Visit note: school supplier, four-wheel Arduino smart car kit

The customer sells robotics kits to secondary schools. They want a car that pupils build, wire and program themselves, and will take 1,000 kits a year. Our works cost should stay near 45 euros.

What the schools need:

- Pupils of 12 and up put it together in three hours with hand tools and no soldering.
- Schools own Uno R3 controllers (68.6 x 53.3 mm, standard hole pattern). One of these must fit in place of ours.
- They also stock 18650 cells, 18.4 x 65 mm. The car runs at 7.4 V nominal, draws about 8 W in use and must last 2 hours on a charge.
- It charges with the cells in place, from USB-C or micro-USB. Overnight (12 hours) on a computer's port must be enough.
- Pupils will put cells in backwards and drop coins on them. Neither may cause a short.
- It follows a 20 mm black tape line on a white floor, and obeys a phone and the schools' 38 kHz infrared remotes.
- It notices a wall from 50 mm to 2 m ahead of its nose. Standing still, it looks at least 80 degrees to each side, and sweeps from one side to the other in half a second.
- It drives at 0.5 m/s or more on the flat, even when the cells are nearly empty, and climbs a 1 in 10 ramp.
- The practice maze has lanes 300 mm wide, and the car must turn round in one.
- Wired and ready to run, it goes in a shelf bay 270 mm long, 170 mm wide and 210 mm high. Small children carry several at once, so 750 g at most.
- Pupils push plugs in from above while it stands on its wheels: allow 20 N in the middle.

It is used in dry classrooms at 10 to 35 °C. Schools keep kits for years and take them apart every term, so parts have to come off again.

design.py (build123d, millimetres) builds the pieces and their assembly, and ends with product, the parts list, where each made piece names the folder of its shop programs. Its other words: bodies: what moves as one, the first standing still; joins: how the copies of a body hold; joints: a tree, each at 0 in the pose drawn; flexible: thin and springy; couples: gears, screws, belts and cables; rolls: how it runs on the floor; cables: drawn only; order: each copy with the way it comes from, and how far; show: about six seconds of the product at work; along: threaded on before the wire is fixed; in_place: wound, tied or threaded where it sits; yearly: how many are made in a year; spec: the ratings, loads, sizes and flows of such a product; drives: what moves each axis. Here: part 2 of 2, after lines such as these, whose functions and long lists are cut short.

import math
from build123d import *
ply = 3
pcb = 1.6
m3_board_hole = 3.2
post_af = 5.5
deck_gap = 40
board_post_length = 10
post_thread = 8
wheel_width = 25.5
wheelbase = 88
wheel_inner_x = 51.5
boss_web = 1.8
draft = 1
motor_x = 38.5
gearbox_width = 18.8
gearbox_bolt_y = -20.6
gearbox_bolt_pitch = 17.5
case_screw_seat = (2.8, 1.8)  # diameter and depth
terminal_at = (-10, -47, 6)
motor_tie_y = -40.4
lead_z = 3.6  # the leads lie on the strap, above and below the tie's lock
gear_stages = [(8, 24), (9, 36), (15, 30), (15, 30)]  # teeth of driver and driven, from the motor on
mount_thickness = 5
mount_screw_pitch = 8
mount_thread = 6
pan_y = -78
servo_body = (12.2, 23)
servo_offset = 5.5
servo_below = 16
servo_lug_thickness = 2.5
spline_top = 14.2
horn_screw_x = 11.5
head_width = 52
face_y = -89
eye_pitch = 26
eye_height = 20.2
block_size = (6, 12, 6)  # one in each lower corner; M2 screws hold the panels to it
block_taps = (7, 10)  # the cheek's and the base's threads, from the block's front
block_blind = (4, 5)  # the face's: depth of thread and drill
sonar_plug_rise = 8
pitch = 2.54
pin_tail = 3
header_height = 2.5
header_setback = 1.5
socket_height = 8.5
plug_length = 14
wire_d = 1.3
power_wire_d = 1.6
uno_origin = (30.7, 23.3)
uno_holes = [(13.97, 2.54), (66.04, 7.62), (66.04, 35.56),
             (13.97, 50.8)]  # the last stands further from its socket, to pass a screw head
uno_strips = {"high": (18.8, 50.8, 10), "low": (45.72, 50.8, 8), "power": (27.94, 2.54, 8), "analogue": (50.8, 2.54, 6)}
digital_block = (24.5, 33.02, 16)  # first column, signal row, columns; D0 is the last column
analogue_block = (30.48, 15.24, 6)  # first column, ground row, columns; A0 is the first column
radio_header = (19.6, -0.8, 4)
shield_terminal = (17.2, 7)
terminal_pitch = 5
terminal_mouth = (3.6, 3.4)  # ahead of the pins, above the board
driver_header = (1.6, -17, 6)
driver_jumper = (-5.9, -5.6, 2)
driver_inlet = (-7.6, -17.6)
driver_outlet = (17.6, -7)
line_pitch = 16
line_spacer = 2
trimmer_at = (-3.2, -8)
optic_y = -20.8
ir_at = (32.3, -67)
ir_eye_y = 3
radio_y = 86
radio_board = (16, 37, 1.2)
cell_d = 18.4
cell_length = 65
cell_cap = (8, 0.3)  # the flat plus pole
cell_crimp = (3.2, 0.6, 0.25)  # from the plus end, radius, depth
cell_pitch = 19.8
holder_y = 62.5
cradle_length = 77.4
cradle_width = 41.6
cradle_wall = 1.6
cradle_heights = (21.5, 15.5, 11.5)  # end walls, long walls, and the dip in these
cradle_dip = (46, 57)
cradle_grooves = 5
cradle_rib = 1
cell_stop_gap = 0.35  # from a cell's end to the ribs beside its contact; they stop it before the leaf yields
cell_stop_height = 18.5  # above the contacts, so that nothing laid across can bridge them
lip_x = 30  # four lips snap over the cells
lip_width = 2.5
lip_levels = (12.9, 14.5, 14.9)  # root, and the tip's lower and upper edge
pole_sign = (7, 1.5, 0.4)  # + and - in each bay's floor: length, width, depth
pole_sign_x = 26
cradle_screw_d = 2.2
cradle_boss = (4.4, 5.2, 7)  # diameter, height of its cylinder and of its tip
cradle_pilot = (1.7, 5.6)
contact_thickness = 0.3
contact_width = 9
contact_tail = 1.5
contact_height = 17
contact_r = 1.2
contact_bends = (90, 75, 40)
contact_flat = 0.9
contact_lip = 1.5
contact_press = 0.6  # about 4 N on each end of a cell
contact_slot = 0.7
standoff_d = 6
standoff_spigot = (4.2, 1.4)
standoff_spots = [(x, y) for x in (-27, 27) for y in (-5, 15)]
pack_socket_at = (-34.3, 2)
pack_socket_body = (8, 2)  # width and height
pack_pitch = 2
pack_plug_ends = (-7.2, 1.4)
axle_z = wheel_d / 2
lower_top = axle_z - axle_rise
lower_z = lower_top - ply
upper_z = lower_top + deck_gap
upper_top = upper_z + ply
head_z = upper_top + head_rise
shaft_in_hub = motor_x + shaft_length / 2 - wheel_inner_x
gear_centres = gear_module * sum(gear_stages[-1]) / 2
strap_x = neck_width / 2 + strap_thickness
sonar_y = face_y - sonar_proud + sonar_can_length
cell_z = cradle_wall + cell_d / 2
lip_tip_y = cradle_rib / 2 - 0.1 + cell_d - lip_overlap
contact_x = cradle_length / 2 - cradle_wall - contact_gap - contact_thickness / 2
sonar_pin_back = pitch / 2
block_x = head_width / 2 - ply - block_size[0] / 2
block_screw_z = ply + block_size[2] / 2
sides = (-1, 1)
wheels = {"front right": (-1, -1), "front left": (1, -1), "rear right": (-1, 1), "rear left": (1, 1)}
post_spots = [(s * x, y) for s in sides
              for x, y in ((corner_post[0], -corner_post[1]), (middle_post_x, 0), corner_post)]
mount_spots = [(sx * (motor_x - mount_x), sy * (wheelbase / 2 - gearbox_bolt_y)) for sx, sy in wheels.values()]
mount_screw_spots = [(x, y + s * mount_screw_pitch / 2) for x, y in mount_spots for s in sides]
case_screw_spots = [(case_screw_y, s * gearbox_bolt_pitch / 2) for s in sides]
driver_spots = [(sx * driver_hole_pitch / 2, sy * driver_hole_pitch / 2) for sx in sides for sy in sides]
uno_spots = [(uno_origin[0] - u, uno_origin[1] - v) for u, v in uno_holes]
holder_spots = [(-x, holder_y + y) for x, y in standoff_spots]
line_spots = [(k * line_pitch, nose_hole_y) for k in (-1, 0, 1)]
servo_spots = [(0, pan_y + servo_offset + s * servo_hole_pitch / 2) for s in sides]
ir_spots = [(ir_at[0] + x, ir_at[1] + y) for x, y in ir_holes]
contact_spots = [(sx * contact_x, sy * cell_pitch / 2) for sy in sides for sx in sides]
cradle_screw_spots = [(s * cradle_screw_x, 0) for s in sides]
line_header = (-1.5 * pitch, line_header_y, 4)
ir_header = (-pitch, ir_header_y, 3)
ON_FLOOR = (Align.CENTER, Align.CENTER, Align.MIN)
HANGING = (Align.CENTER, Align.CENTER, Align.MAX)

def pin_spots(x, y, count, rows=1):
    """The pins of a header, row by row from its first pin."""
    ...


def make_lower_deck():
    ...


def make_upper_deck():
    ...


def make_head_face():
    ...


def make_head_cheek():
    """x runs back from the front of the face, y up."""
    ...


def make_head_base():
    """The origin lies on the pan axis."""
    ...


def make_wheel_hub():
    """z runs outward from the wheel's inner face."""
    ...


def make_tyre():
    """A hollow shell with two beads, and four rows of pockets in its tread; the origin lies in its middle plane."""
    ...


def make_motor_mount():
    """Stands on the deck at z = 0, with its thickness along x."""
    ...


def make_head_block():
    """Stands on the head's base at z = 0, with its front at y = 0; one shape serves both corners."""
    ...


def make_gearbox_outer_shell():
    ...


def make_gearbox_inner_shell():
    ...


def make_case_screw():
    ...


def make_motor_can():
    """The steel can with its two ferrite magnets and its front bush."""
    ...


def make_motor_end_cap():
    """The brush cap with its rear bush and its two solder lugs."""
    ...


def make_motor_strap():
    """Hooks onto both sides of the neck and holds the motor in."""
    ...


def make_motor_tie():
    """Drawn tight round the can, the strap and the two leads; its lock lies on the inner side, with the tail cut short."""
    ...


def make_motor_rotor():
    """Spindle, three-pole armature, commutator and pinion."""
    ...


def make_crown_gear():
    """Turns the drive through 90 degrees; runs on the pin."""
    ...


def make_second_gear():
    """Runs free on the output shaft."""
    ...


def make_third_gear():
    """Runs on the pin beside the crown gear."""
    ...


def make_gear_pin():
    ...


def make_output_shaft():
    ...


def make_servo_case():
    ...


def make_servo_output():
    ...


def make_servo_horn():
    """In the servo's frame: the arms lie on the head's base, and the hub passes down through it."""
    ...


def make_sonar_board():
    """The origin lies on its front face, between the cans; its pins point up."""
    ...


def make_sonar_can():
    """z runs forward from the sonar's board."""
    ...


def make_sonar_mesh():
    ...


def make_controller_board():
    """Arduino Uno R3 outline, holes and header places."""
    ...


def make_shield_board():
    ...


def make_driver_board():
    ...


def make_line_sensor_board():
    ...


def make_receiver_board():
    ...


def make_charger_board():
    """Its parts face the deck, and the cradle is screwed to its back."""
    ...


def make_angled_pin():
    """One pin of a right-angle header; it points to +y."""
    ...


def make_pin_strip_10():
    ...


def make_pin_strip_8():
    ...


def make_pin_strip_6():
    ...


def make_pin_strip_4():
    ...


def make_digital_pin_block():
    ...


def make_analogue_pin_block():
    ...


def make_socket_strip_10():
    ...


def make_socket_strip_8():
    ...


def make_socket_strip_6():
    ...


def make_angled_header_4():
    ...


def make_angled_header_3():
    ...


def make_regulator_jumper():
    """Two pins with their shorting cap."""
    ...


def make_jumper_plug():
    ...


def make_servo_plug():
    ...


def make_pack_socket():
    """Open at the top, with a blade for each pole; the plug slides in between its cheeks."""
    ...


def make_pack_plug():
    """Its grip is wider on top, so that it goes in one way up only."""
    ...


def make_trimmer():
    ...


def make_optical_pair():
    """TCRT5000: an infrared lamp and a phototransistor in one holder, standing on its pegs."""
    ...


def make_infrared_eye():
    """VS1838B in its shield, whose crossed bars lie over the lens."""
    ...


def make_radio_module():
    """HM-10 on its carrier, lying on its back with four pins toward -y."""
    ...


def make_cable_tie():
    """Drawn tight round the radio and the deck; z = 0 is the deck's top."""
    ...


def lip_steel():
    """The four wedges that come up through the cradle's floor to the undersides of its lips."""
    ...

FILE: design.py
def make_cell_cradle():
    """The front cell's plus pole points to +x, the rear cell's to -x."""
    tall, side, low = cradle_heights
    inner_x, inner_y = cradle_length / 2 - cradle_wall, cradle_width / 2 - cradle_wall
    stop_x = cell_length / 2 + cell_stop_gap
    with BuildPart() as stops:
        with BuildSketch(Plane.XY.offset(cradle_wall)):
            with GridLocations(inner_x + 0.6 + stop_x, cell_pitch, 2, 2), GridLocations(0, contact_width + 0.6 + cradle_rib, 1, 2):
                Rectangle(inner_x + 0.6 - stop_x, cradle_rib)
        extrude(amount=cell_stop_height - cradle_wall, taper=draft / 2)
        chamfer(stops.edges().filter_by(Axis.Y).group_by(Axis.Z)[-1].filter_by(lambda e: abs(e.center().X) < stop_x + 1), 1.2)
    with BuildPart() as cradle:
        with BuildSketch():
            RectangleRounded(cradle_length, cradle_width, 2)
        extrude(amount=tall, taper=draft / 2)
        with BuildSketch(Plane.XY.offset(cradle_wall)):
            RectangleRounded(cradle_length - 2 * cradle_wall, cradle_width - 2 * cradle_wall, 0.6)
        extrude(amount=tall, taper=-draft / 2, mode=Mode.SUBTRACT)
        fillet(cradle.faces().filter_by(Axis.Z).sort_by(Axis.Z)[1].edges(), 0.4)
        with BuildSketch(Plane.XY.offset(cradle_wall)):  # wall between the cells
            Rectangle(cradle_length - 2 * cradle_wall + 1.2, cradle_rib)
        extrude(amount=side - cradle_wall, taper=draft / 2)
        with BuildSketch(Plane.XZ):
            end = cradle_length / 2 - cradle_wall - 0.7
            edge = [(cradle_dip[0] / 2, low), (cradle_dip[1] / 2, side), (end, side), (end + 0.3, tall + 1)]
            Polygon(*[(-x, z) for x, z in edge[::-1]], *edge, align=None)
        extrude(amount=cradle_width, both=True, mode=Mode.SUBTRACT)
        add(stops.part)
        with BuildSketch(Plane.YZ.offset(lip_x), mode=Mode.PRIVATE) as lip:
            Polygon((inner_y + 0.15, lip_levels[0]), (inner_y + 0.5, lip_levels[0]), (inner_y + 0.5, side), (lip_tip_y + 0.6, side),
                    (lip_tip_y, lip_levels[2]), (lip_tip_y, lip_levels[1]), align=None)
            mirror(about=Plane.YZ)
        for s in sides:
            extrude(Plane.YZ.offset(s * lip_x) * lip.sketch_local, amount=lip_width / 2, both=True)
        add(lip_steel(), mode=Mode.SUBTRACT)
        boss_d, boss_height, boss_tip = cradle_boss
        with Locations(*cradle_screw_spots):
            with Locations((0, 0, cradle_wall)):
                Cone(boss_d / 2 + 0.1, boss_d / 2, boss_height - cradle_wall, align=ON_FLOOR)
            with Locations((0, 0, boss_height)):
                Cone(boss_d / 2, boss_d / 4, boss_tip - boss_height, align=ON_FLOOR)
            Cylinder(cradle_pilot[0] / 2, cradle_pilot[1], align=ON_FLOOR, mode=Mode.SUBTRACT)
            Cone(cradle_screw_d / 2 + 0.1, cradle_pilot[0] / 2, 0.4, align=ON_FLOOR, mode=Mode.SUBTRACT)
        with BuildSketch(Plane.XY.offset(cradle_wall)):
            with GridLocations(2 * pole_sign_x, cell_pitch, 2, 2):
                Rectangle(pole_sign[1], pole_sign[0])
            with Locations(*[(s * pole_sign_x, -s * cell_pitch / 2) for s in sides]):
                Rectangle(*pole_sign[:2])
        extrude(amount=-pole_sign[2], mode=Mode.SUBTRACT)
        with BuildSketch(Plane.XY.offset(2)):
            with GridLocations(cradle_length, cradle_width / (cradle_grooves + 1), 2, cradle_grooves):
                Rectangle(0.5, 2.4)
        extrude(amount=tall, taper=-draft / 2, mode=Mode.SUBTRACT)
        slots = GridLocations(cradle_length - 2 * cradle_wall - contact_slot, cell_pitch, 2, 2).locations
        with BuildSketch(Plane.XY.offset(cradle_wall)):  # square seats for the contacts' shoulders
            with Locations(*slots):
                Rectangle(contact_slot, contact_width + 0.4)
        extrude(amount=0.4, mode=Mode.SUBTRACT)
        with BuildSketch():
            with Locations(*slots):  # for the contacts' tails
                Rectangle(contact_slot, contact_tail + 0.3)
        extrude(amount=cradle_wall + 1, mode=Mode.SUBTRACT)
    return cradle.part


def contact_path():
    """The strip's middle line from the tip of its tail: straight lengths, and the bend that follows each."""
    r = contact_r + contact_thickness / 2
    first, second = map(math.radians, contact_bends[:2])
    lean = math.pi - first - second
    reach = contact_x - (cell_length / 2 - contact_press + contact_thickness / 2)
    arm = (reach - r - contact_flat - r * math.sin(second) - r * (1 - math.cos(lean))) / math.sin(lean)
    return [(pin_tail + contact_height - r, contact_bends[0]), (contact_flat, contact_bends[1]), (arm, contact_bends[2]), (contact_lip, 0)]


def make_cell_contact():
    """A leaf that presses toward -x; its tail is soldered through the charger board, whose back is at z = 0."""
    r = contact_r + contact_thickness / 2
    with BuildPart() as contact:
        with BuildSketch(Plane.XZ):
            with BuildLine():
                at, way = Vector(0, -pin_tail), Vector(0, 1)
                for length, bend in contact_path():
                    run = Line(at, at + way * length)
                    if bend:
                        run = JernArc(run @ 1, way, r, bend)
                    at, way = run @ 1, run % 1
            trace(line_width=contact_thickness)
        extrude(amount=contact_width / 2, both=True)
        with Locations(*[(0, s * (contact_width + contact_tail) / 2, cradle_wall) for s in sides]):
            Box(1, contact_width, 2 * contact_width, align=HANGING, mode=Mode.SUBTRACT)
    return contact.part


def make_cell():
    with BuildPart() as cell:
        Cylinder(cell_d / 2, cell_length - cell_cap[1], align=ON_FLOOR)
        chamfer(cell.edges().filter_by(GeomType.CIRCLE), 0.45)
        Cylinder(cell_cap[0] / 2, cell_length, align=ON_FLOOR)
        back, r, depth = cell_crimp
        with Locations((0, 0, cell_length - back)):
            Torus(cell_d / 2 + r - depth, r, mode=Mode.SUBTRACT)
    return cell.part


def make_board_standoff():
    """Soldered into the charger board; z = 0 is the board's face."""
    with BuildPart() as standoff:
        Cylinder(standoff_d / 2, board_post_length, align=ON_FLOOR)
        Cylinder(standoff_spigot[0] / 2, standoff_spigot[1], align=HANGING)
        Hole(1.5)
    return standoff.part


# ---------------------------------------------------------------- posts, screws and nuts

def hexagon_post(length):
    with BuildPart() as post:
        with BuildSketch():
            RegularPolygon(post_af / 2, 6, major_radius=False)
        extrude(amount=length)
        Cylinder(1.5, post_thread, align=ON_FLOOR, mode=Mode.SUBTRACT)
        with Locations((0, 0, length)):
            Cylinder(1.5, post_thread, align=HANGING, mode=Mode.SUBTRACT)
    return post.part


def make_deck_post():
    return hexagon_post(deck_gap)


def make_board_post():
    return hexagon_post(board_post_length)


def cap_screw(d, length, head_d, key):
    """ISO 4762."""
    with BuildPart() as screw:
        Cylinder(head_d / 2, d, align=ON_FLOOR)
        Cylinder(d / 2, length, align=HANGING)
        chamfer(screw.faces().sort_by(Axis.Z)[-1].edges() + screw.faces().sort_by(Axis.Z)[0].edges(), d / 10)
        with BuildSketch(Plane.XY.offset(d)):
            RegularPolygon(key / 2, 6, major_radius=False)
        extrude(amount=-0.55 * d, mode=Mode.SUBTRACT)
    return screw.part


def pan_screw(d, length, head_d, head_height, point=0.0):
    """ISO 7045, with a cross recess; a tapping screw has a point."""
    with BuildPart() as screw:
        Cylinder(head_d / 2, head_height, align=ON_FLOOR)
        fillet(screw.faces().sort_by(Axis.Z)[-1].edges(), 0.55 * head_height)
        Cylinder(d / 2, length, align=HANGING)
        chamfer(screw.faces().sort_by(Axis.Z)[0].edges(), point or d / 10)
        with BuildSketch(Plane.XY.offset(head_height)):
            Rectangle(0.5 * head_d, 0.12 * head_d)
            Rectangle(0.12 * head_d, 0.5 * head_d)
        extrude(amount=-0.55 * head_height, mode=Mode.SUBTRACT)
    return screw.part


def hexagon_nut(d, af, height):
    """ISO 4032."""
    with BuildPart() as nut:
        Cylinder(af / math.sqrt(3), height, align=ON_FLOOR)
        chamfer(nut.edges().filter_by(GeomType.CIRCLE), af / 15)
        with BuildSketch():
            RegularPolygon(af / 2, 6, major_radius=False)
        extrude(amount=height, mode=Mode.INTERSECT)
        Hole(d / 2)
    return nut.part


def make_post_screw():
    return cap_screw(3, 6, 5.5, 2.5)


def make_small_screw():
    return cap_screw(2, 8, 3.8, 1.5)


def make_mount_screw():
    return pan_screw(3, 6, 5.6, 2.4)


def make_motor_screw():
    return pan_screw(3, 30, 5.6, 2.4)


def make_sensor_screw():
    return pan_screw(3, 9, 5.6, 2.4)


def make_spline_screw():
    return pan_screw(2, 5, 4, 1.6)


def make_head_screw():
    return pan_screw(2, 6, 4, 1.6)


def make_horn_screw():
    return pan_screw(1.7, 6, 3.2, 1.4, point=0.7)


def make_cradle_screw():
    return pan_screw(cradle_screw_d, 6.5, 4.2, 1.8, point=0.9)


def make_motor_nut():
    """ISO 10511: its nylon insert locks it against the motor's shaking."""
    with BuildPart() as nut:
        Cylinder(2.6, 4, align=ON_FLOOR)
        chamfer(nut.faces().sort_by(Axis.Z)[-1].edges(), 0.4)
        Hole(1.5)
        add(hexagon_nut(3, 5.5, 2.4))
    return nut.part


def make_nylon_nut():
    return hexagon_nut(3, 5.5, 2.4)


def make_small_nut():
    return hexagon_nut(2, 4, 1.6)


def make_sensor_spacer():
    with BuildPart() as spacer:  # leaves room for the soldered leads
        Cylinder(3.5, line_spacer, align=ON_FLOOR)
        Hole(m3_board_hole / 2)
    return spacer.part


# ---------------------------------------------------------------- places

FLIP = Rot(180, 0, 0)
ON_BOARD = Pos(0, 0, pcb)
TO_REAR, TO_FRONT = Rot(-90, 0, 0), Rot(90, 0, 0)
motor_turns = {(1, -1): Rot(0, 0, 0), (-1, -1): Rot(0, 180, 0), (1, 1): Rot(180, 0, 0), (-1, 1): Rot(0, 0, 180)}
motors = [Pos(sx * motor_x, sy * wheelbase / 2, axle_z) * motor_turns[sx, sy] for sx, sy in wheels.values()]
gear_pins = [motor * Pos(0, -gear_centres, 0) for motor in motors]
motor_bolts = [motor * Pos(0, gearbox_bolt_y, s * gearbox_bolt_pitch / 2) * Rot(0, 90, 0) for motor in motors for s in sides]
case_screws = [motor * Pos(gearbox_width / 2 - case_screw_seat[1], *spot) * Rot(0, 90, 0) for motor in motors for spot in case_screw_spots]
line_boards = [Pos(*spot, lower_top + line_spacer) for spot in line_spots]
driver = Pos(0, 0, lower_top + board_post_length)
radio = Pos(0, radio_y, lower_top)
uno = Pos(*uno_origin, upper_top + board_post_length) * Rot(0, 0, 180)
shield = uno * Pos(0, 0, pcb + socket_height + header_height)
receiver = Pos(*ir_at, upper_top)
holder = Pos(0, holder_y, upper_top + board_post_length + pcb)
charger = holder * Rot(0, 180, 0)
pack_socket = charger * Pos(*pack_socket_at, pcb) * Rot(0, 0, -90)
servo = Pos(0, pan_y, upper_top)
sonar = Pos(0, sonar_y, head_z + eye_height)
eyes = [sonar * Pos(s * eye_pitch / 2, 0, 0) * TO_FRONT for s in sides]


def on_board(board, header):
    return board * Pos(*header[:2], pcb)


def upright_plug(board, header, column, row=0):
    return on_board(board, header) * Pos(column * pitch, row * pitch, header_height)


def lying_plug(board, header, column):
    return on_board(board, header) * Pos(column * pitch, header_setback + header_height, pitch / 2) * TO_REAR


SIGNAL, FIVE_VOLTS, GROUND = 0, 1, 2


def digital(pin, row=SIGNAL):
    return upright_plug(shield, digital_block, digital_block[2] - 1 - pin, row)


def analogue(pin, row=SIGNAL):
    return upright_plug(shield, analogue_block, pin, GROUND - row)


# The plugs at the two ends of each jumper wire, by the part that they sit on
sonar_plugs = [sonar * Pos((k - 1.5) * pitch, pcb + sonar_pin_back, sonar_plug_rise) for k in range(4)]
sonar_sources = [digital(3, GROUND), digital(7), digital(3), digital(3, FIVE_VOLTS)]
driver_plugs = [upright_plug(driver, driver_header, k) for k in range(6)]
driver_sources = [digital(pin) for pin in (5, 4, 2, 12, 8, 6)]
line_pins = (0, 1, 3)  # 5 V, ground and the analogue output
line_plugs = [[lying_plug(board, line_header, k) for k in line_pins] for board in line_boards]
line_sources = [[analogue(pin, row) for row in (FIVE_VOLTS, GROUND, SIGNAL)] for pin in (2, 1, 0)]
receiver_plugs = [lying_plug(receiver, ir_header, k) for k in range(3)]
receiver_sources = [analogue(3, row) for row in (GROUND, FIVE_VOLTS, SIGNAL)]
radio_plugs = [radio * Pos((k - 1.5) * pitch, -radio_board[1] / 2, radio_board[2] + pitch / 2) * TO_FRONT for k in range(4)]
radio_sources = [upright_plug(shield, radio_header, 3 - k) for k in range(4)]
servo_plug = digital(9, FIVE_VOLTS)
plugs_on = {"Sonar board-1": sonar_plugs,
            "Pin strip 6-2": driver_plugs,
            **{f"Angled pin-{4 * k + pin + 1}": [plug] for k, plugs in enumerate(line_plugs) for pin, plug in zip(line_pins, plugs)},
            "Radio module-1": radio_plugs,
            **{f"Angled pin-{13 + k}": [plug] for k, plug in enumerate(receiver_plugs)},
            "Digital pin block-1": sonar_sources + driver_sources,
            "Analogue pin block-1": sum(line_sources, receiver_sources),
            "Pin strip 4-1": radio_sources}


if __name__ == "__main__":
    post_screw, mount_screw, small_screw, board_post = make_post_screw(), make_mount_screw(), make_small_screw(), make_board_post()
    deck_post, hub, tyre, mount, cheek = make_deck_post(), make_wheel_hub(), make_tyre(), make_motor_mount(), make_head_cheek()
    outer_shell, inner_shell, can, end_cap = make_gearbox_outer_shell(), make_gearbox_inner_shell(), make_motor_can(), make_motor_end_cap()
    strap, rotor, output_shaft, gear_pin = make_motor_strap(), make_motor_rotor(), make_output_shaft(), make_gear_pin()
    crown_gear, second_gear, third_gear = make_crown_gear(), make_second_gear(), make_third_gear()
    motor_screw, motor_nut, small_nut, nylon_nut = make_motor_screw(), make_motor_nut(), make_small_nut(), make_nylon_nut()
    line_board, trimmer, optical_pair, header_4 = make_line_sensor_board(), make_trimmer(), make_optical_pair(), make_angled_header_4()
    sensor_screw, spacer, horn_screw, plug = make_sensor_screw(), make_sensor_spacer(), make_horn_screw(), make_jumper_plug()
    socket_8, strip_8, strip_6, angled_pin = make_socket_strip_8(), make_pin_strip_8(), make_pin_strip_6(), make_angled_pin()
    contact, cell, standoff, sonar_can, sonar_mesh = make_cell_contact(), make_cell(), make_board_standoff(), make_sonar_can(), make_sonar_mesh()
    case_screw, cradle_screw, motor_tie = make_case_screw(), make_cradle_screw(), make_motor_tie()
    head_block, head_screw = make_head_block(), make_head_screw()

    assembly = Compound(children=[
        Pos(0, 0, lower_z) * make_lower_deck(),  # Lower deck-1
        Pos(0, 0, upper_z) * make_upper_deck(),  # Upper deck-1
        *[Pos(*spot, lower_top) * deck_post for spot in post_spots],  # Deck post
        *[Pos(*spot, lower_z) * FLIP * post_screw for spot in post_spots],  # Post screw
        *[Pos(*spot, upper_top) * post_screw for spot in post_spots],  # Post screw

        *[place * outer_shell for place in motors],  # Gearbox outer shell
        *[place * inner_shell for place in motors],  # Gearbox inner shell
        *[place * case_screw for place in case_screws],  # Case screw
        *[place * can for place in motors],  # Motor can
        *[place * end_cap for place in motors],  # Motor end cap
        *[place * strap for place in motors],  # Motor strap
        *[place * motor_tie for place in motors],  # Motor tie
        *[place * rotor for place in motors],  # Motor rotor
        *[place * gear_pin for place in gear_pins],  # Gear pin
        *[place * crown_gear for place in gear_pins],  # Crown gear
        *[place * second_gear for place in motors],  # Second gear
        *[place * third_gear for place in gear_pins],  # Third gear
        *[place * output_shaft for place in motors],  # Output shaft
        *[Pos(*spot, lower_top) * mount for spot in mount_spots],  # Motor mount
        *[place * Pos(0, 0, gearbox_width / 2) * motor_screw for place in motor_bolts],  # Motor screw
        *[place * Pos(0, 0, -gearbox_width / 2 - mount_thickness) * Rot(180, 0, 30) * motor_nut for place in motor_bolts],  # Motor nut
        *[Pos(*spot, lower_z) * FLIP * mount_screw for spot in mount_screw_spots],  # Mount screw
        *[Pos(sx * wheel_inner_x, sy * wheelbase / 2, axle_z) * Rot(0, sx * 90, 0) * hub for sx, sy in wheels.values()],  # Wheel hub
        *[Pos(sx * (wheel_inner_x + wheel_width / 2), sy * wheelbase / 2, axle_z) * Rot(0, 90, 0) * tyre for sx, sy in wheels.values()],  # Tyre

        driver * make_driver_board(),  # Driver board-1
        on_board(driver, driver_jumper) * make_regulator_jumper(),  # Regulator jumper-1
        *[Pos(*spot, lower_top) * board_post for spot in driver_spots],  # Board post
        *[Pos(*spot, lower_z) * FLIP * post_screw for spot in driver_spots],  # Post screw
        *[driver * Pos(*spot, pcb) * post_screw for spot in driver_spots],  # Post screw

        *[place * line_board for place in line_boards],  # Line sensor board
        *[on_board(place, line_header) * header_4 for place in line_boards],  # Angled header 4
        *[on_board(place, spot) * angled_pin for place in line_boards for spot in pin_spots(*line_header)],  # Angled pin
        *[on_board(place, trimmer_at) * trimmer for place in line_boards],  # Trimmer
        *[place * Pos(0, optic_y, 0) * FLIP * optical_pair for place in line_boards],  # Optical pair
        *[Pos(*spot, lower_top) * spacer for spot in line_spots],  # Sensor spacer
        *[Pos(*spot, lower_z) * FLIP * sensor_screw for spot in line_spots],  # Sensor screw
        *[place * ON_BOARD * Rot(0, 0, 30) * nylon_nut for place in line_boards],  # Nylon nut
        radio * make_radio_module(),  # Radio module-1
        radio * make_cable_tie(),  # Cable tie-1

        uno * make_controller_board(),  # Controller board-1
        on_board(uno, uno_strips["high"]) * make_socket_strip_10(),  # Socket strip 10-1
        *[on_board(uno, uno_strips[name]) * socket_8 for name in ("low", "power")],  # Socket strip 8
        on_board(uno, uno_strips["analogue"]) * make_socket_strip_6(),  # Socket strip 6-1
        *[Pos(*spot, upper_top) * board_post for spot in uno_spots],  # Board post
        *[Pos(*spot, upper_z) * FLIP * post_screw for spot in uno_spots],  # Post screw
        *[uno * Pos(*spot, pcb) * post_screw for spot in uno_holes],  # Post screw
        shield * make_shield_board(),  # Shield board-1
        shield * Pos(*uno_strips["high"][:2]) * FLIP * make_pin_strip_10(),  # Pin strip 10-1
        *[shield * Pos(*uno_strips[name][:2]) * FLIP * strip_8 for name in ("low", "power")],  # Pin strip 8
        shield * Pos(*uno_strips["analogue"][:2]) * FLIP * strip_6,  # Pin strip 6-1
        on_board(driver, driver_header) * strip_6,  # Pin strip 6-2
        on_board(shield, digital_block) * make_digital_pin_block(),  # Digital pin block-1
        on_board(shield, analogue_block) * make_analogue_pin_block(),  # Analogue pin block-1
        on_board(shield, radio_header) * make_pin_strip_4(),  # Pin strip 4-1

        charger * make_charger_board(),  # Charger board-1
        holder * make_cell_cradle(),  # Cell cradle-1
        *[charger * Pos(*spot, pcb) * cradle_screw for spot in cradle_screw_spots],  # Cradle screw
        *[Pos(sx * (wheel_inner_x + shaft_in_hub + boss_web), sy * wheelbase / 2, axle_z) * Rot(0, sx * 90, 0) * cradle_screw for sx, sy in wheels.values()],  # Cradle screw
        pack_socket * make_pack_socket(),  # Pack socket-1
        pack_socket * make_pack_plug(),  # Pack plug-1
        *[holder * Pos(x, y) * Rot(0, 0, 0 if x > 0 else 180) * contact for x, y in contact_spots],  # Cell contact
        *[holder * Pos(s * cell_length / 2, s * cell_pitch / 2, cell_z) * Rot(0, -s * 90, 0) * cell for s in sides],  # Cell
        *[charger * Pos(*spot, pcb) * standoff for spot in standoff_spots],  # Board standoff
        *[Pos(*spot, upper_z) * FLIP * post_screw for spot in holder_spots],  # Post screw

        receiver * make_receiver_board(),  # Receiver board-1
        on_board(receiver, ir_header) * make_angled_header_3(),  # Angled header 3-1
        *[on_board(receiver, spot) * angled_pin for spot in pin_spots(*ir_header)],  # Angled pin
        receiver * Pos(0, ir_eye_y, pcb) * make_infrared_eye(),  # Infrared eye-1
        *[Pos(*spot, upper_top + pcb) * small_screw for spot in ir_spots],  # Small screw
        *[Pos(*spot, upper_top + servo_lug_thickness) * small_screw for spot in servo_spots],  # Small screw
        *[Pos(*spot, upper_z) * Rot(180, 0, 30) * small_nut for spot in ir_spots + servo_spots],  # Small nut

        servo * make_servo_case(),  # Servo case-1
        servo * make_servo_output(),  # Servo output-1
        servo * make_servo_horn(),  # Servo horn-1
        servo * Pos(0, 0, spline_top + 1) * make_spline_screw(),  # Spline screw-1
        *[Pos(s * horn_screw_x, pan_y, head_z) * FLIP * horn_screw for s in sides],  # Horn screw
        Pos(0, pan_y, head_z) * make_head_base(),  # Head base-1
        Pos(0, face_y + ply, head_z) * TO_FRONT * make_head_face(),  # Head face-1
        *[Pos(x, face_y, head_z) * Plane.YZ.location * cheek for x in (-head_width / 2, head_width / 2 - ply)],  # Head cheek
        *[Pos(s * block_x, face_y + ply, head_z + ply) * head_block for s in sides],  # Head block
        *[Pos(s * block_x, face_y + ply + block_taps[1], head_z) * FLIP * head_screw for s in sides],  # Head screw
        *[Pos(s * block_x, face_y, head_z + block_screw_z) * TO_FRONT * head_screw for s in sides],  # Head screw
        *[Pos(s * head_width / 2, face_y + ply + block_taps[0], head_z + block_screw_z) * Rot(0, s * 90, 0) * head_screw for s in sides],  # Head screw
        sonar * make_sonar_board(),  # Sonar board-1
        *[place * sonar_can for place in eyes],  # Sonar can
        *[place * sonar_mesh for place in eyes],  # Sonar mesh

        *[place * plug for places in plugs_on.values() for place in places],  # Jumper plug
        servo_plug * make_servo_plug(),  # Servo plug-1
    ])


# ---------------------------------------------------------------- wiring

UP, DOWN, LEFT, RIGHT, AHEAD, BACK = (0, 0, 1), (0, 0, -1), (1, 0, 0), (-1, 0, 0), (0, -1, 0), (0, 1, 0)
colours = {"black": "#151515", "white": "#eeeeee", "grey": "#a9a9ad", "purple": "#5b3a9b", "blue": "#1f5bb5", "green": "#1f9a5c",
           "yellow": "#e3c341", "orange": "#e07b39", "red": "#c0281e", "brown": "#6b3f2c"}


def outlet(place, at, way):
    """Where a wire leaves a part, and the way in which it leaves."""
    start = (place * Pos(at)).position
    return start, (place * Pos(Vector(at) + way)).position - start


def plug_end(place, way=0):
    return outlet(place, (0, way * pitch, plug_length), UP)


def terminal(board, at, way, pole, lift=0.0):
    """The mouth of one pole of a screw terminal that faces the given way."""
    along = Vector(0, 0, 1).cross(Vector(way))
    return outlet(board, Vector(*at, pcb + terminal_mouth[1] + lift) + Vector(way) * terminal_mouth[0] + along * (pole * terminal_pitch), way)


def wire(colour, start, between, end, d=wire_d, on_head=0):
    """One wire; at each point it runs along the circle through that point and its two neighbours."""
    points = [start[0], *map(Vector, between), end[0]]
    ways = [start[1], *[(b - a) / (b - a).length ** 2 + (c - b) / (c - b).length ** 2 for a, b, c in zip(points, points[1:], points[2:])], -end[1]]
    bodies = ["frame"] * (len(points) - on_head) + ["head"] * on_head
    return {"d": d, "finish": f"{colours[colour]} plastic",
            "through": [[body, [round(v, 2) for v in point], [round(v, 3) for v in way.normalized()]] for body, point, way in zip(bodies, points, ways)]}


def ribbon(names, starts, route, ends, d=wire_d, on_head=0):
    """Wires side by side; the route lists points of the middle line, each with the step from wire to wire, in diameters."""
    names = names.split()
    return [wire(name, start, [Vector(at) + Vector(step) * (1.05 * d * (k - (len(names) - 1) / 2)) for at, step in route], end, d, on_head)
            for k, (name, start, end) in enumerate(zip(names, starts, ends))]


def jumpers(names, sources, route, plugs, on_head=0):
    return ribbon(names, map(plug_end, sources), route, map(plug_end, plugs), on_head=on_head)


def line_sensor_wires(k, names):
    """k is -1, 0 or 1, from the robot's right to its left."""
    x, hole_y = k * line_pitch, -47 + 2 * k
    return jumpers(names, line_sources[k + 1],
                   [((-2.3 + 4.2 * k, 4.5, 121), LEFT), ((-2 + 4.2 * k, -1, 131), LEFT), ((0 + 4.2 * k, -11, 134), LEFT),
                    ((2.5 + 4.2 * k, -21, 126), LEFT), ((4 + 4.2 * k, -28, 108), LEFT), ((5 + 2.5 * k, -37 + 2 * k, 86), LEFT),
                    ((4, hole_y, 63), LEFT), ((3 + 3 * k, hole_y - 4, 47), (1.2, 0, 0)), ((0.8 * x, -63, 31), (1.4, 0, 0))], line_plugs[k + 1])


def motor_wires(motor, sx, sy):
    """Two leads from a motor's lugs, under its tie and between its nuts to the driver's terminal on that side. The rear motor lies
    the other way up, so its leads are crossed and both wheels of a side roll together."""
    lead_x = strap_x + wire_d / 2
    lugs = sorted((outlet(motor, (-lead_x, terminal_at[1], s * terminal_at[2]), (0, 1, -0.6 * s)) for s in sides), key=lambda end: end[0].Z)
    poles = [terminal(driver, (sx * driver_outlet[0], driver_outlet[1]), (sx, 0, 0), -sx * sy * s / 2, 0.7 * sy) for s in sides]
    tie_x, tie_y, apart = sx * (motor_x - lead_x), wheelbase / 2 - motor_tie_y, (0, 0, 2 * lead_z / (1.05 * wire_d))
    route = [((tie_x, sy * (tie_y + 1), axle_z), apart), ((tie_x, sy * (tie_y - 1.5), axle_z), apart),
             ((sx * 25.3, sy * 77.5, axle_z), (0, 0, 4.6)), ((sx * 21.3, sy * 71, axle_z), (0, 0, 2.6)), ((sx * 20.5, sy * 60, axle_z + 1), UP),
             ((sx * 23, sy * 44, axle_z + 6), UP), ((sx * 30, driver_outlet[1] + sy * 19, axle_z + 4 + sy), (sx, 0, 0.4)),
             ((sx * 30, driver_outlet[1] + sy * 6, axle_z + 3 + sy), (sx * 1.5, -sy * 1.5, 0))]
    return ribbon("black red" if sy < 0 else "red black", lugs, route, poles)


# Rails and what hangs on them
#   pack     6 to 8.4 V, 1.1 A in use, 4.5 A at peak: two 18650 cells, each behind a switch that blocks it if it is reversed, with a 3 A
#            resettable fuse in the link between them; protection and main switch (which cuts all drives) on the charger board,
#            from its keyed 6.5 A socket by a red and black 0.5 mm2 pair to the driver's inlet, which blocks reversed leads
#   motors   6 V, 4 A, from the driver's larger step-down converter; 0.4 A a side in use, 1.9 A at stall: the driver's two 2 A bridges,
#            each to the front and the rear motor of one side by two leads; a 1.5 A resettable fuse ahead of the converter ends a stall
#            of all four in seconds and leaves the logic on; one held motor doesn't trip it, and the fuse due in each motor's own lead
#            is still missing
#   logic    5 V, 2 A: the driver's smaller step-down converter, by a red and black pair to the shield's terminal; from the shield's headers it
#            feeds the servo (0.65 A at stall), and the controller, sonar, radio, infrared receiver and line sensors (0.2 A together)
#   charge   5 V, 2 A from a charger and 0.5 A from a computer: USB-C or micro-USB on the charger board, which also balances the two cells
# The driver's terminals are clamped while the lower deck lies open; the other ends of its leads are fitted from outside afterwards.
# Signals: D5, D4, D2 left bridge; D6, D8, D12 right bridge; D3, D7 sonar; D9 servo; D10, D11 radio; A0 to A2 line sensors;
#   A3 infrared receiver. The wheels have no encoders or brakes; the servo has its own potentiometer.
cables = [
    *jumpers("black white", sonar_sources[::3],
             [((-28, -13.5, 126), (0, 1, 0)), ((-30, -16, 152), (0.3, 1, 0)), ((-28, -24, 172), (0.5, 0.8, 0.3)), ((-21, -39, 183), (0.9, 0.3, 0.3)),
              ((-13, -56, 177), LEFT), ((-4, -69, 161), LEFT), ((0.5, -77, 141), (2.5, 0, 0)), ((0, -80, 128), (5, 0, 0))], sonar_plugs[::3], 2),
    *jumpers("green yellow", sonar_sources[1:3],
             [((-20, -8, 123), (-3, 0, 0)), ((-21, -10, 143), (-0.6, 0.8, 0)), ((-18, -19, 166), (0, 0.8, 0.6)), ((-12, -30, 179), (0.5, 0.4, 0.8)),
              ((-6, -44, 183), (0.9, 0, 0.4)), ((1.5, -61, 176), LEFT), ((4.5, -74, 157), LEFT), ((2, -82, 138), LEFT), ((0.3, -82, 127), (1.5, 0, 0))],
             sonar_plugs[1:3], 2),
    *jumpers("grey purple blue", driver_sources[:3],
             [((-21, -11.2, 114), (-1.6, 0.3, 0.6)), ((-18, -19, 120), (-0.4, -0.3, 0.9)), ((-11.5, -30, 118), (0.5, -0.3, 0.8)), ((-6.5, -40, 109), (0.9, -0.2, 0.4)),
              ((-4.5, -45, 95), LEFT), ((-6.3, -43, 68), LEFT), ((-4, -38, 58), LEFT), ((2.5, -24, 56.5), (1.5, 0, 0))], driver_plugs[:3]),
    *jumpers("green yellow orange", driver_sources[3:],
             [((-8, -13, 116), (-3, 0, 0.8)), ((-5.5, -20, 123), (-0.7, -0.3, 0.8)), ((-2.5, -32, 119), (0.6, -0.4, 0.7)), ((-0.5, -42, 108), (0.95, -0.1, 0.3)),
              ((-0.3, -45, 95), LEFT), ((-2.1, -43, 68), LEFT), ((0.5, -38, 58), LEFT), ((9.5, -24, 56.5), (1.5, 0, 0))], driver_plugs[3:]),
    *line_sensor_wires(-1, "blue purple grey"),
    *line_sensor_wires(0, "purple blue white"),
    *line_sensor_wires(1, "red brown orange"),
    *jumpers("grey purple blue", receiver_sources,
             [((-7.5, 9, 117), (0, -1, 0.4)), ((0, 11, 127), (0, -0.6, 0.8)), ((11, 2, 131), (0, -0.3, 1)), ((21, -11, 134), (0, 0, 1)), ((32, -20, 131), (0.6, 0, 0.8)),
              ((36, -26, 121), LEFT), ((35.5, -29, 104), LEFT), ((34, -30, 84), LEFT), ((32.5, -33, 71), (1.4, 0, 0))], receiver_plugs),
    *jumpers("white black brown red", radio_sources,
             [((9, 24.5, 122), LEFT), ((12, 27, 134), LEFT), ((16, 33.5, 138), LEFT), ((19, 39, 131), LEFT), ((18, 40, 105), LEFT), ((16.5, 40.8, 75), LEFT),
              ((16, 42, 60), LEFT), ((8, 39, 42), LEFT), ((1, 42, 28), (1.4, 0, 0))], radio_plugs),
    *ribbon("orange red brown", [plug_end(servo_plug, way) for way in (-1, 0, 1)],
            [((-7, -9, 114), (0, -0.8, 0.7)), ((2, -5, 118), (0, -0.3, 1)), ((12, -10, 114), (0.5, 0, 0.9)), ((14.5, -23, 104), LEFT), ((12, -34, 86), LEFT),
             ((7.5, -38.5, 64), LEFT), ((12, -46, 50), LEFT), ((12, -62, 41), (0.8, -0.6, 0)), ((-6, -81, 41), (0.6, -0.7, 0.3)), ((-16, -87, 42), (0.2, -1, 0)),
             ((-19, -89, 49), (0, -1, 0)), ((-12, -92, 54), (0, -1, 0)), ((-3, -91, 52), (0.7, -0.7, 0))],
            [outlet(servo, (k * 1.05 * wire_d, servo_offset - servo_body[1] / 2, 2 - servo_below), AHEAD) for k in (-1, 0, 1)]),
    *[lead for motor, (sx, sy) in zip(motors, wheels.values()) for lead in motor_wires(motor, sx, sy)],
    *ribbon("red black", [outlet(pack_socket, (-s * pack_pitch / 2, pack_plug_ends[0], 0.2 + pack_socket_body[1] / 2), AHEAD) for s in sides],
            [((47.5, 58.5, 71.5), (1.1, 0.2, 0)), ((46, 48, 69), LEFT), ((41, 38.5, 71), (0.7, -0.8, 0)), ((31, 37.5, 71), (-0.4, -1, 0.3)), ((26.5, 43.5, 63), RIGHT),
             ((27, 42, 55), RIGHT), ((27, 30, 51), RIGHT), ((26, -18, 46), RIGHT), ((14, -34, 41), (-0.6, 0.8, 0)), ((-4, -33, 37), (0.8, 1.2, 0))],
            [terminal(driver, driver_inlet, AHEAD, pole, lift) for pole, lift in ((-1, 0), (0, -0.8))], power_wire_d),
    *ribbon("black red", [terminal(shield, shield_terminal, RIGHT, s / 2) for s in sides],
            [((24, 21, 93), (-1, 1, 0)), ((26, 32, 87), RIGHT), ((23.5, 39, 74), RIGHT), ((22, 43, 62), RIGHT), ((23, 40, 54), RIGHT), ((23.5, 29, 51), RIGHT),
             ((22.5, -17, 47), RIGHT), ((13, -29.5, 44), (-0.6, 0.8, 0)), ((0, -29, 39.5), (0.8, 1, 0))],
            [terminal(driver, driver_inlet, AHEAD, pole, lift) for pole, lift in ((0, 0.8), (1, 0))], power_wire_d),
]


# ---------------------------------------------------------------- product

def copies(name, first, last=None):
    return [f"{name}-{k}" for k in range(first, (last or first) + 1)]


def put(names, way=None, travel=0):
    return {"put": [names] if isinstance(names, str) else names, **({"from": way, "travel": travel} if way else {})}


def made(folder, material, finish):
    return {"folder": folder, "material": material, "finish": finish}


def bought(name, material, finish, grams, **more):
    return {"bought": name, "material": material, "finish": finish, "grams": grams, **more}


def tapped(d, thread_pitch, start, end):
    return {"male": False, "d": d, "pitch": thread_pitch, "from": [0, 0, start], "to": [0, 0, end]}


def connector(name, grams):
    return bought(f"{name}, 2.54 pitch, 3 A", "brass C260", "black plastic", grams)


GEARMOTOR = "TT gearmotor, gearbox 1:48, 130 brushed motor 3-6 V, shaft bored at its end"
SERVO = "Tower Pro SG92R 9 g micro servo 5 V with potentiometer, 0.245 N m"
SONAR = "HC-SR04 ultrasonic sensor 5 V"
ANGLED_HEADER = "right-angle pin header, 2.54 pitch, 3 A"
YELLOW, PALE_WOOD = "#e6d000 plastic", "plywood"
gearmotor_parts = ["Gearbox outer shell", "Gearbox inner shell", "Motor can", "Motor end cap", "Motor strap", "Motor rotor", "Gear pin",
                   "Crown gear", "Second gear", "Third gear", "Output shaft"]
plug_seats = [seat for seat, places in plugs_on.items() for _ in places]
soldered = {"Driver board-1": ["Regulator jumper-1", "Pin strip 6-2"],
            **{f"Line sensor board-{k}": [*copies("Angled pin", 4 * k - 3, 4 * k), f"Trimmer-{k}", f"Optical pair-{k}"] for k in (1, 2, 3)},
            "Controller board-1": ["Socket strip 10-1", *copies("Socket strip 8", 1, 2), "Socket strip 6-1"],
            "Shield board-1": ["Pin strip 10-1", *copies("Pin strip 8", 1, 2), "Pin strip 6-1", "Digital pin block-1", "Analogue pin block-1", "Pin strip 4-1"],
            "Receiver board-1": [*copies("Angled pin", 13, 15), "Infrared eye-1"],
            "Charger board-1": [*copies("Cell contact", 1, 4), *copies("Board standoff", 1, 4), "Pack socket-1"]}
bodies, joints, couples, drives, wheel_groups, motor_groups = {"frame": ["Lower deck-1"]}, [], [], [], [], []
for n, (name, (sx, sy)) in enumerate(wheels.items(), 1):
    wheel, outward = f"{name} wheel", (sx, 0, 0)
    axle, pin_axis = tuple(motors[n - 1].position), tuple(gear_pins[n - 1].position)
    bodies[wheel] = [f"Output shaft-{n}", f"Wheel hub-{n}", f"Tyre-{n}", f"Cradle screw-{n + 2}"]  # the first two hold the cradle
    joints.append({"name": wheel, "type": "hinge", "on": "frame", "moves": wheel, "at": axle, "axis": LEFT})
    driver_joint, driver_copy = wheel, f"Output shaft-{n}"
    for (small, large), piece, at in zip(gear_stages[::-1], ("Third gear", "Second gear", "Crown gear", "Motor rotor"), (pin_axis, axle, pin_axis, axle)):
        stage = f"{name} {piece.lower()}"
        bodies[stage] = [f"{piece}-{n}"]
        joints.append({"name": stage, "type": "hinge", "on": "frame", "moves": stage, "at": at,
                       "axis": (0, -sx * sy, 0) if piece == "Motor rotor" else LEFT})
        couples.append({"follows": stage, "drive": driver_joint, "ratio": -large / small, "between": [f"{piece}-{n}", driver_copy], "unit": True})
        driver_joint, driver_copy = stage, f"{piece}-{n}"
    # peak: the gearmotor's stall torque at 6 V; rated: what it and the bridge bear for good; speed: unloaded
    drives.append({"joint": wheel, "by": [f"Motor can-{n}", f"Motor rotor-{n}"], "rated": 0.02, "peak": 0.08, "speed": 1200, "brake": False})
    motor_groups.append({"group": f"{name} motor", "steps": [
        put([f"{piece}-{n}" for piece in gearmotor_parts] + copies("Case screw", 2 * n - 1, 2 * n)),
        {"put": [f"Motor tie-{n}"], "in_place": "tied"}, put(f"Motor mount-{n}", (-sx, 0, 0), 20),
        put(copies("Motor screw", 2 * n - 1, 2 * n), outward, 35), put(copies("Motor nut", 2 * n - 1, 2 * n), (-sx, 0, 0), 12)]})
    wheel_groups.append({"group": wheel, "steps": [put(f"Wheel hub-{n}"), put(f"Tyre-{n}", (-sx, 0, 0), 35)]})
bodies["head"] = ["Servo output-1", "Servo horn-1", "Spline screw-1", *copies("Horn screw", 1, 2), "Head base-1", "Head face-1",
                  *copies("Head block", 1, 2), *copies("Head screw", 1, 6),
                  *copies("Head cheek", 1, 2), "Sonar board-1", *copies("Sonar can", 1, 2), *copies("Sonar mesh", 1, 2), *copies("Jumper plug", 1, 4)]


def plug_in(way, *seats):
    return [put(f"Jumper plug-{k}", way, 10) for k, seat in enumerate(plug_seats, 1) if seat in seats]


product = {
    "name": "Four-wheel Arduino smart car robot kit",
    "yearly": 1000,
    "pieces": {
        "Lower deck": made("lower_deck", "plywood", PALE_WOOD),
        "Upper deck": made("upper_deck", "plywood", PALE_WOOD),
        "Head face": made("head_face", "plywood", PALE_WOOD),
        "Head cheek": made("head_cheek", "plywood", PALE_WOOD),
        "Head base": made("head_base", "plywood", PALE_WOOD),
        "Motor mount": {**made("motor_mount", "aluminium 6061-T6", "aluminium"),
                        "threads": [{"male": False, "d": 3, "pitch": 0.5, "from": [0, s * mount_screw_pitch / 2, 0],
                                     "to": [0, s * mount_screw_pitch / 2, mount_thread]} for s in sides]},
        "Head block": {**made("head_block", "aluminium 6061-T6", "aluminium"),
                       "threads": [{"male": False, "d": 2, "pitch": 0.4, "from": start, "to": end} for start, end in (
                           ([0, block_taps[1], 0], [0, block_taps[1], block_size[2]]),
                           ([-block_size[0] / 2, block_taps[0], block_size[2] / 2], [block_size[0] / 2, block_taps[0], block_size[2] / 2]),
                           ([0, 0, block_size[2] / 2], [0, block_blind[0], block_size[2] / 2]))]},
        "Wheel hub": made("wheel_hub", "ABS", YELLOW),
        "Tyre": made("tyre", "TPE", "black rubber"),
        "Cell cradle": made("cell_cradle", "ABS V0", "black plastic"),
        "Cell contact": {**made("cell_contact", "phosphor bronze", "nickel"), "flexible": True},
        "Controller board": made("controller_board", "FR4", "#14508c plastic"),
        "Shield board": made("shield_board", "FR4", "#14508c plastic"),
        "Driver board": made("driver_board", "FR4", "#c0281e plastic"),
        "Line sensor board": made("line_sensor_board", "FR4", "#14508c plastic"),
        "Receiver board": made("receiver_board", "FR4", "black plastic"),
        "Charger board": made("charger_board", "FR4", "black plastic"),
        "Gearbox outer shell": bought(GEARMOTOR, "ABS", YELLOW, 3.2),
        "Gearbox inner shell": bought(GEARMOTOR, "ABS", YELLOW, 3.2),
        "Case screw": bought(GEARMOTOR, "cold-heading steel C10C", "zinc steel", 0.2),
        "Motor can": bought(GEARMOTOR, "steel DC01", "zinc steel", 9.5),
        "Motor end cap": bought(GEARMOTOR, "PA6", "black plastic", 1.3),

        "Motor strap": bought(GEARMOTOR, "PVC", "#c9cccb plastic", 0.5),
        "Motor rotor": bought(GEARMOTOR, "steel C45", "steel", 7),
        "Gear pin": bought(GEARMOTOR, "steel C45", "steel", 0.4),
        "Crown gear": bought(GEARMOTOR, "acetal (POM)", "white plastic", 0.5),
        "Second gear": bought(GEARMOTOR, "acetal (POM)", "white plastic", 1.1),
        "Third gear": bought(GEARMOTOR, "acetal (POM)", "white plastic", 0.6),
        "Output shaft": bought(GEARMOTOR, "acetal (POM)", "white plastic", 1.6),
        "Servo case": bought(SERVO, "PC", "#12163c plastic", 8.5),
        "Servo output": bought(SERVO, "acetal (POM)", "white plastic", 0.5, threads=[tapped(2, 0.4, spline_top, spline_top - 4.5)]),
        "Servo horn": bought("double-arm horn for a 4.8 mm servo spline", "PA6", "white plastic", 0.4),
        "Sonar board": bought(SONAR, "FR4", "#14508c plastic", 4.3),
        "Sonar can": bought(SONAR, "aluminium 5052-H32", "aluminium", 2),
        "Sonar mesh": bought(SONAR, "PA6", "#202024 plastic", 0.1),
        "Radio module": bought("HM-10 Bluetooth LE 4.0 serial module 5 V", "FR4", "#14508c plastic", 3.5),
        "Cable tie": bought("cable tie 2.5 x 100", "PA6", "black plastic", 0.2),
        "Motor tie": bought("cable tie 3.6 x 100", "PA6", "black plastic", 0.4),
        "Cell": bought("CELL 18650 lithium-ion 3.7 V 2.6 Ah", "steel DC01", "#78b4e6 plastic", 46),
        "Optical pair": bought("TCRT5000 reflective optical sensor", "PC", "black plastic", 0.4),
        "Trimmer": bought("3362P trimmer 10k", "PBT-GF30", "#1668c4 plastic", 0.5),
        "Infrared eye": bought("VS1838B infrared receiver 38 kHz", "steel DC01", "#6d7276 plastic", 0.5),
        "Regulator jumper": connector("2-pin header with shorting cap", 0.2),
        "Pin strip 10": connector("pin header 1 x 10", 0.6),
        "Pin strip 8": connector("pin header 1 x 8", 0.5),
        "Pin strip 6": connector("pin header 1 x 6", 0.4),
        "Pin strip 4": connector("pin header 1 x 4", 0.25),
        "Digital pin block": connector("pin header 3 x 16", 3),
        "Analogue pin block": connector("pin header 3 x 6", 1.1),
        "Socket strip 10": connector("socket header 1 x 10", 0.8),
        "Socket strip 8": connector("socket header 1 x 8", 0.65),
        "Socket strip 6": connector("socket header 1 x 6", 0.5),
        "Angled header 4": bought(ANGLED_HEADER, "PBT-GF30", "black plastic", 0.09),
        "Angled header 3": bought(ANGLED_HEADER, "PBT-GF30", "black plastic", 0.07),
        "Angled pin": bought(ANGLED_HEADER, "brass C260", "tin", 0.05),
        "Jumper plug": connector("1-way crimp plug of a jumper wire", 0.15),
        "Servo plug": connector("3-way crimp plug of a servo lead", 0.45),
        "Pack socket": bought("Molex Pico-Lock 2.0 socket 205338-0002, 2 poles, keyed, 6.5 A", "brass C260", "black plastic", 0.2),
        "Pack plug": bought("Molex Pico-Lock 2.0 crimp plug, 2 poles, keyed and latched, 6.5 A", "brass C260", "black plastic", 0.2),
        "Deck post": bought("hexagon spacer M3 x 40, female at both ends", "PA6", "black plastic", 1.1,
                            threads=[tapped(3, 0.5, 0, post_thread), tapped(3, 0.5, deck_gap, deck_gap - post_thread)]),
        "Board post": bought("hexagon spacer M3 x 10, tapped through", "PA6", "black plastic", 0.25, threads=[tapped(3, 0.5, 0, board_post_length)]),
        "Board standoff": bought("solder-in spacer M3 x 10, tinned", "brass C360", "tin", 1.8, threads=[tapped(3, 0.5, board_post_length, 0)]),
        "Sensor spacer": bought("nylon spacer 3.2 x 7 x 2", "PA6", "black plastic", 0.07),
        "Nylon nut": bought("nylon hexagon nut M3", "PA6", "black plastic", 0.06, threads=[tapped(3, 0.5, 0, 2.4)]),
        "Post screw": {"bought": "ISO4762 M3x6", "finish": "blackened steel"},
        "Small screw": {"bought": "ISO4762 M2x8", "finish": "blackened steel"},
        "Sensor screw": bought("pan head screw M3 x 9, cross recess", "cold-heading steel C10C", "blackened steel", 0.8,
                               threads=[{**tapped(3, 0.5, 0, -9), "male": True}]),
        "Mount screw": {"bought": "ISO7045 M3x6"},
        "Motor screw": {"bought": "ISO7045 M3x30"},
        "Spline screw": {"bought": "ISO7045 M2x5"},
        "Horn screw": {"bought": "TAPPING 1.7x6"},
        "Head screw": {"bought": "ISO7045 M2x6"},
        "Cradle screw": {"bought": "TAPPING 2.2x6.5"},
        "Motor nut": {"bought": "ISO10511 M3"},
        "Small nut": {"bought": "ISO4032 M2"},
    },
    "bodies": bodies,
    "joins": [
        *[[part, board, "solder"] for board, parts in soldered.items() for part in parts],
        *[[f"Jumper plug-{k}", seat, "press"] for k, seat in enumerate(plug_seats, 1)],
        ["Servo plug-1", "Digital pin block-1", "press"],
        ["Pack plug-1", "Pack socket-1", "press"],
        *[[f"Pin strip {size}", f"Socket strip {size}", "press"] for size in ("10-1", "8-1", "8-2", "6-1")],
        *[[f"Wheel hub-{n}", f"Output shaft-{n}", "press"] for n in range(1, 5)],
        *[[f"Wheel hub-{n}", f"Tyre-{n}", "press"] for n in range(1, 5)],  # the tyre is stretched over the rim
        *[[can, "Head face-1", "press"] for can in copies("Sonar can", 1, 2)],
        *[[cell, "Cell cradle-1", "snap"] for cell in copies("Cell", 1, 2)],
        *[[f"Motor tie-{n}", f"Motor can-{n}", "tie"] for n in range(1, 5)],
        ["Cable tie-1", "Radio module-1", "tie"],
        ["Cable tie-1", "Lower deck-1", "tie"],
    ],
    "joints": [*joints, {"name": "head pan", "type": "hinge", "on": "frame", "moves": "head", "at": [0, pan_y, head_z], "axis": UP, "range": [-90, 90]}],
    "couples": couples,
    # The SG92R, with carbon-filled gears, stalls at 2.5 kgf cm on 4.8 V by its data sheet; it bears a third of that for good
    "drives": [*drives, {"joint": "head pan", "by": ["Servo case-1", "Servo output-1"], "rated": 0.08, "peak": 0.245, "speed": 600, "brake": False}],
    "rolls": {"along": AHEAD, "wheels": [[f"{name} wheel", f"Tyre-{n}"] for n, name in enumerate(wheels, 1)]},
    "cables": cables,
    "order": [
        *wheel_groups,
        *motor_groups,
        {"group": "driver", "steps": [
            put("Driver board-1"), put(soldered["Driver board-1"], UP, 10),
            put(copies("Board post", 1, 4), DOWN, 10), put(copies("Post screw", 17, 20), UP, 12)]},
        *[{"group": f"line sensor {k}", "steps": [
            put(f"Line sensor board-{k}"), put([f"Angled header 4-{k}", *soldered[f"Line sensor board-{k}"][:4]], UP, 10),
            put(f"Trimmer-{k}", UP, 10), put(f"Optical pair-{k}", DOWN, 10)]} for k in (1, 2, 3)],
        {"group": "receiver", "steps": [
            put("Receiver board-1"), put(["Angled header 3-1", *copies("Angled pin", 13, 15)], UP, 10), put("Infrared eye-1", UP, 10)]},
        {"group": "controller", "steps": [
            put("Controller board-1"), put(soldered["Controller board-1"], UP, 10),
            put(copies("Board post", 5, 8), DOWN, 10), put(copies("Post screw", 25, 28), UP, 15)]},
        {"group": "shield", "steps": [put("Shield board-1"), put(soldered["Shield board-1"][:4], DOWN, 10), put(soldered["Shield board-1"][4:], UP, 10)]},
        {"group": "holder", "steps": [
            put("Charger board-1"), put([*copies("Board standoff", 1, 4), "Pack socket-1"], DOWN, 10), put("Cell cradle-1", UP, 10),
            put(copies("Cradle screw", 1, 2), DOWN, 15), put(copies("Cell contact", 1, 4), UP, 30)]},
        {"group": "upper deck", "steps": [
            put("Upper deck-1"), put(["Servo case-1", "Servo output-1"], UP, 25), put("@receiver", UP, 10),
            put(copies("Small screw", 1, 4), UP, 15), put(copies("Small nut", 1, 4), DOWN, 20),
            put("@holder", UP, 10), put(copies("Post screw", 29, 32), DOWN, 12),
            put("@controller", UP, 10), put(copies("Post screw", 21, 24), DOWN, 12), put("@shield", UP, 15)]},
        {"group": "head", "steps": [
            put("Head base-1"), put("Servo horn-1", UP, 10), put(copies("Horn screw", 1, 2), DOWN, 10),
            put(copies("Head block", 1, 2), UP, 10), put(copies("Head screw", 1, 2), DOWN, 10),
            put("Head face-1", AHEAD, 10), put(copies("Head screw", 3, 4), AHEAD, 10),
            put("Head cheek-1", RIGHT, 10), put("Head cheek-2", LEFT, 10),
            put("Head screw-5", RIGHT, 10), put("Head screw-6", LEFT, 10),
            put(["Sonar board-1", *copies("Sonar can", 1, 2), *copies("Sonar mesh", 1, 2)], BACK, 25)]},
        put("Lower deck-1"),
        *[put(f"@{name} motor", UP, 30) for name in wheels],
        put(copies("Mount screw", 1, 8), DOWN, 12),
        put("@driver", UP, 30),
        put(copies("Post screw", 13, 16), DOWN, 12),
        put(copies("Sensor screw", 1, 3), DOWN, 15),
        put(copies("Sensor spacer", 1, 3), UP, 10),
        *[put(f"@line sensor {k}", UP, 20) for k in (1, 2, 3)],
        put(copies("Nylon nut", 1, 3), UP, 12),
        put("Radio module-1", UP, 10),
        {"put": ["Cable tie-1"], "in_place": "tied"},
        *plug_in(UP, "Pin strip 6-2"),  # here and below, each plug comes crimped to its wire
        *plug_in(BACK, *copies("Angled pin", 1, 12)),
        *plug_in(AHEAD, "Radio module-1"),
        put(copies("Deck post", 1, 6), UP, 10),
        put(copies("Post screw", 1, 6), DOWN, 12),
        *[put(f"@{name} wheel", (sx, 0, 0), 35) for name, (sx, _) in wheels.items()],
        *[put(f"Cradle screw-{n + 2}", (sx, 0, 0), 30) for n, (sx, _) in enumerate(wheels.values(), 1)],
        put("@upper deck", UP, 30),
        put(copies("Post screw", 7, 12), UP, 12),
        put("Pack plug-1", LEFT, 10),
        put("@head", UP, 15),
        put("Spline screw-1", UP, 40),
        *plug_in(BACK, *copies("Angled pin", 13, 15)),
        put("Servo plug-1", UP, 10),
        *plug_in(UP, "Sonar board-1", "Digital pin block-1", "Analogue pin block-1", "Pin strip 4-1"),
        put(copies("Cell", 1, 2), UP, 30),
    ],
    "show": [{"light": True, "seconds": 0.3}, {"move": {"roll": 220}, "seconds": 1.6},
             {"move": {"head pan": 80}, "seconds": 0.7}, {"move": {"head pan": -80}, "seconds": 1.2},
             {"move": {"head pan": 0}, "seconds": 0.7}, {"move": {"roll": 0}, "seconds": 1.6}],
    "spec": {"grams": 645,
             "size": [154, 241, None], "volts": 7.4, "watts": 8, "run_hours": 2},
}
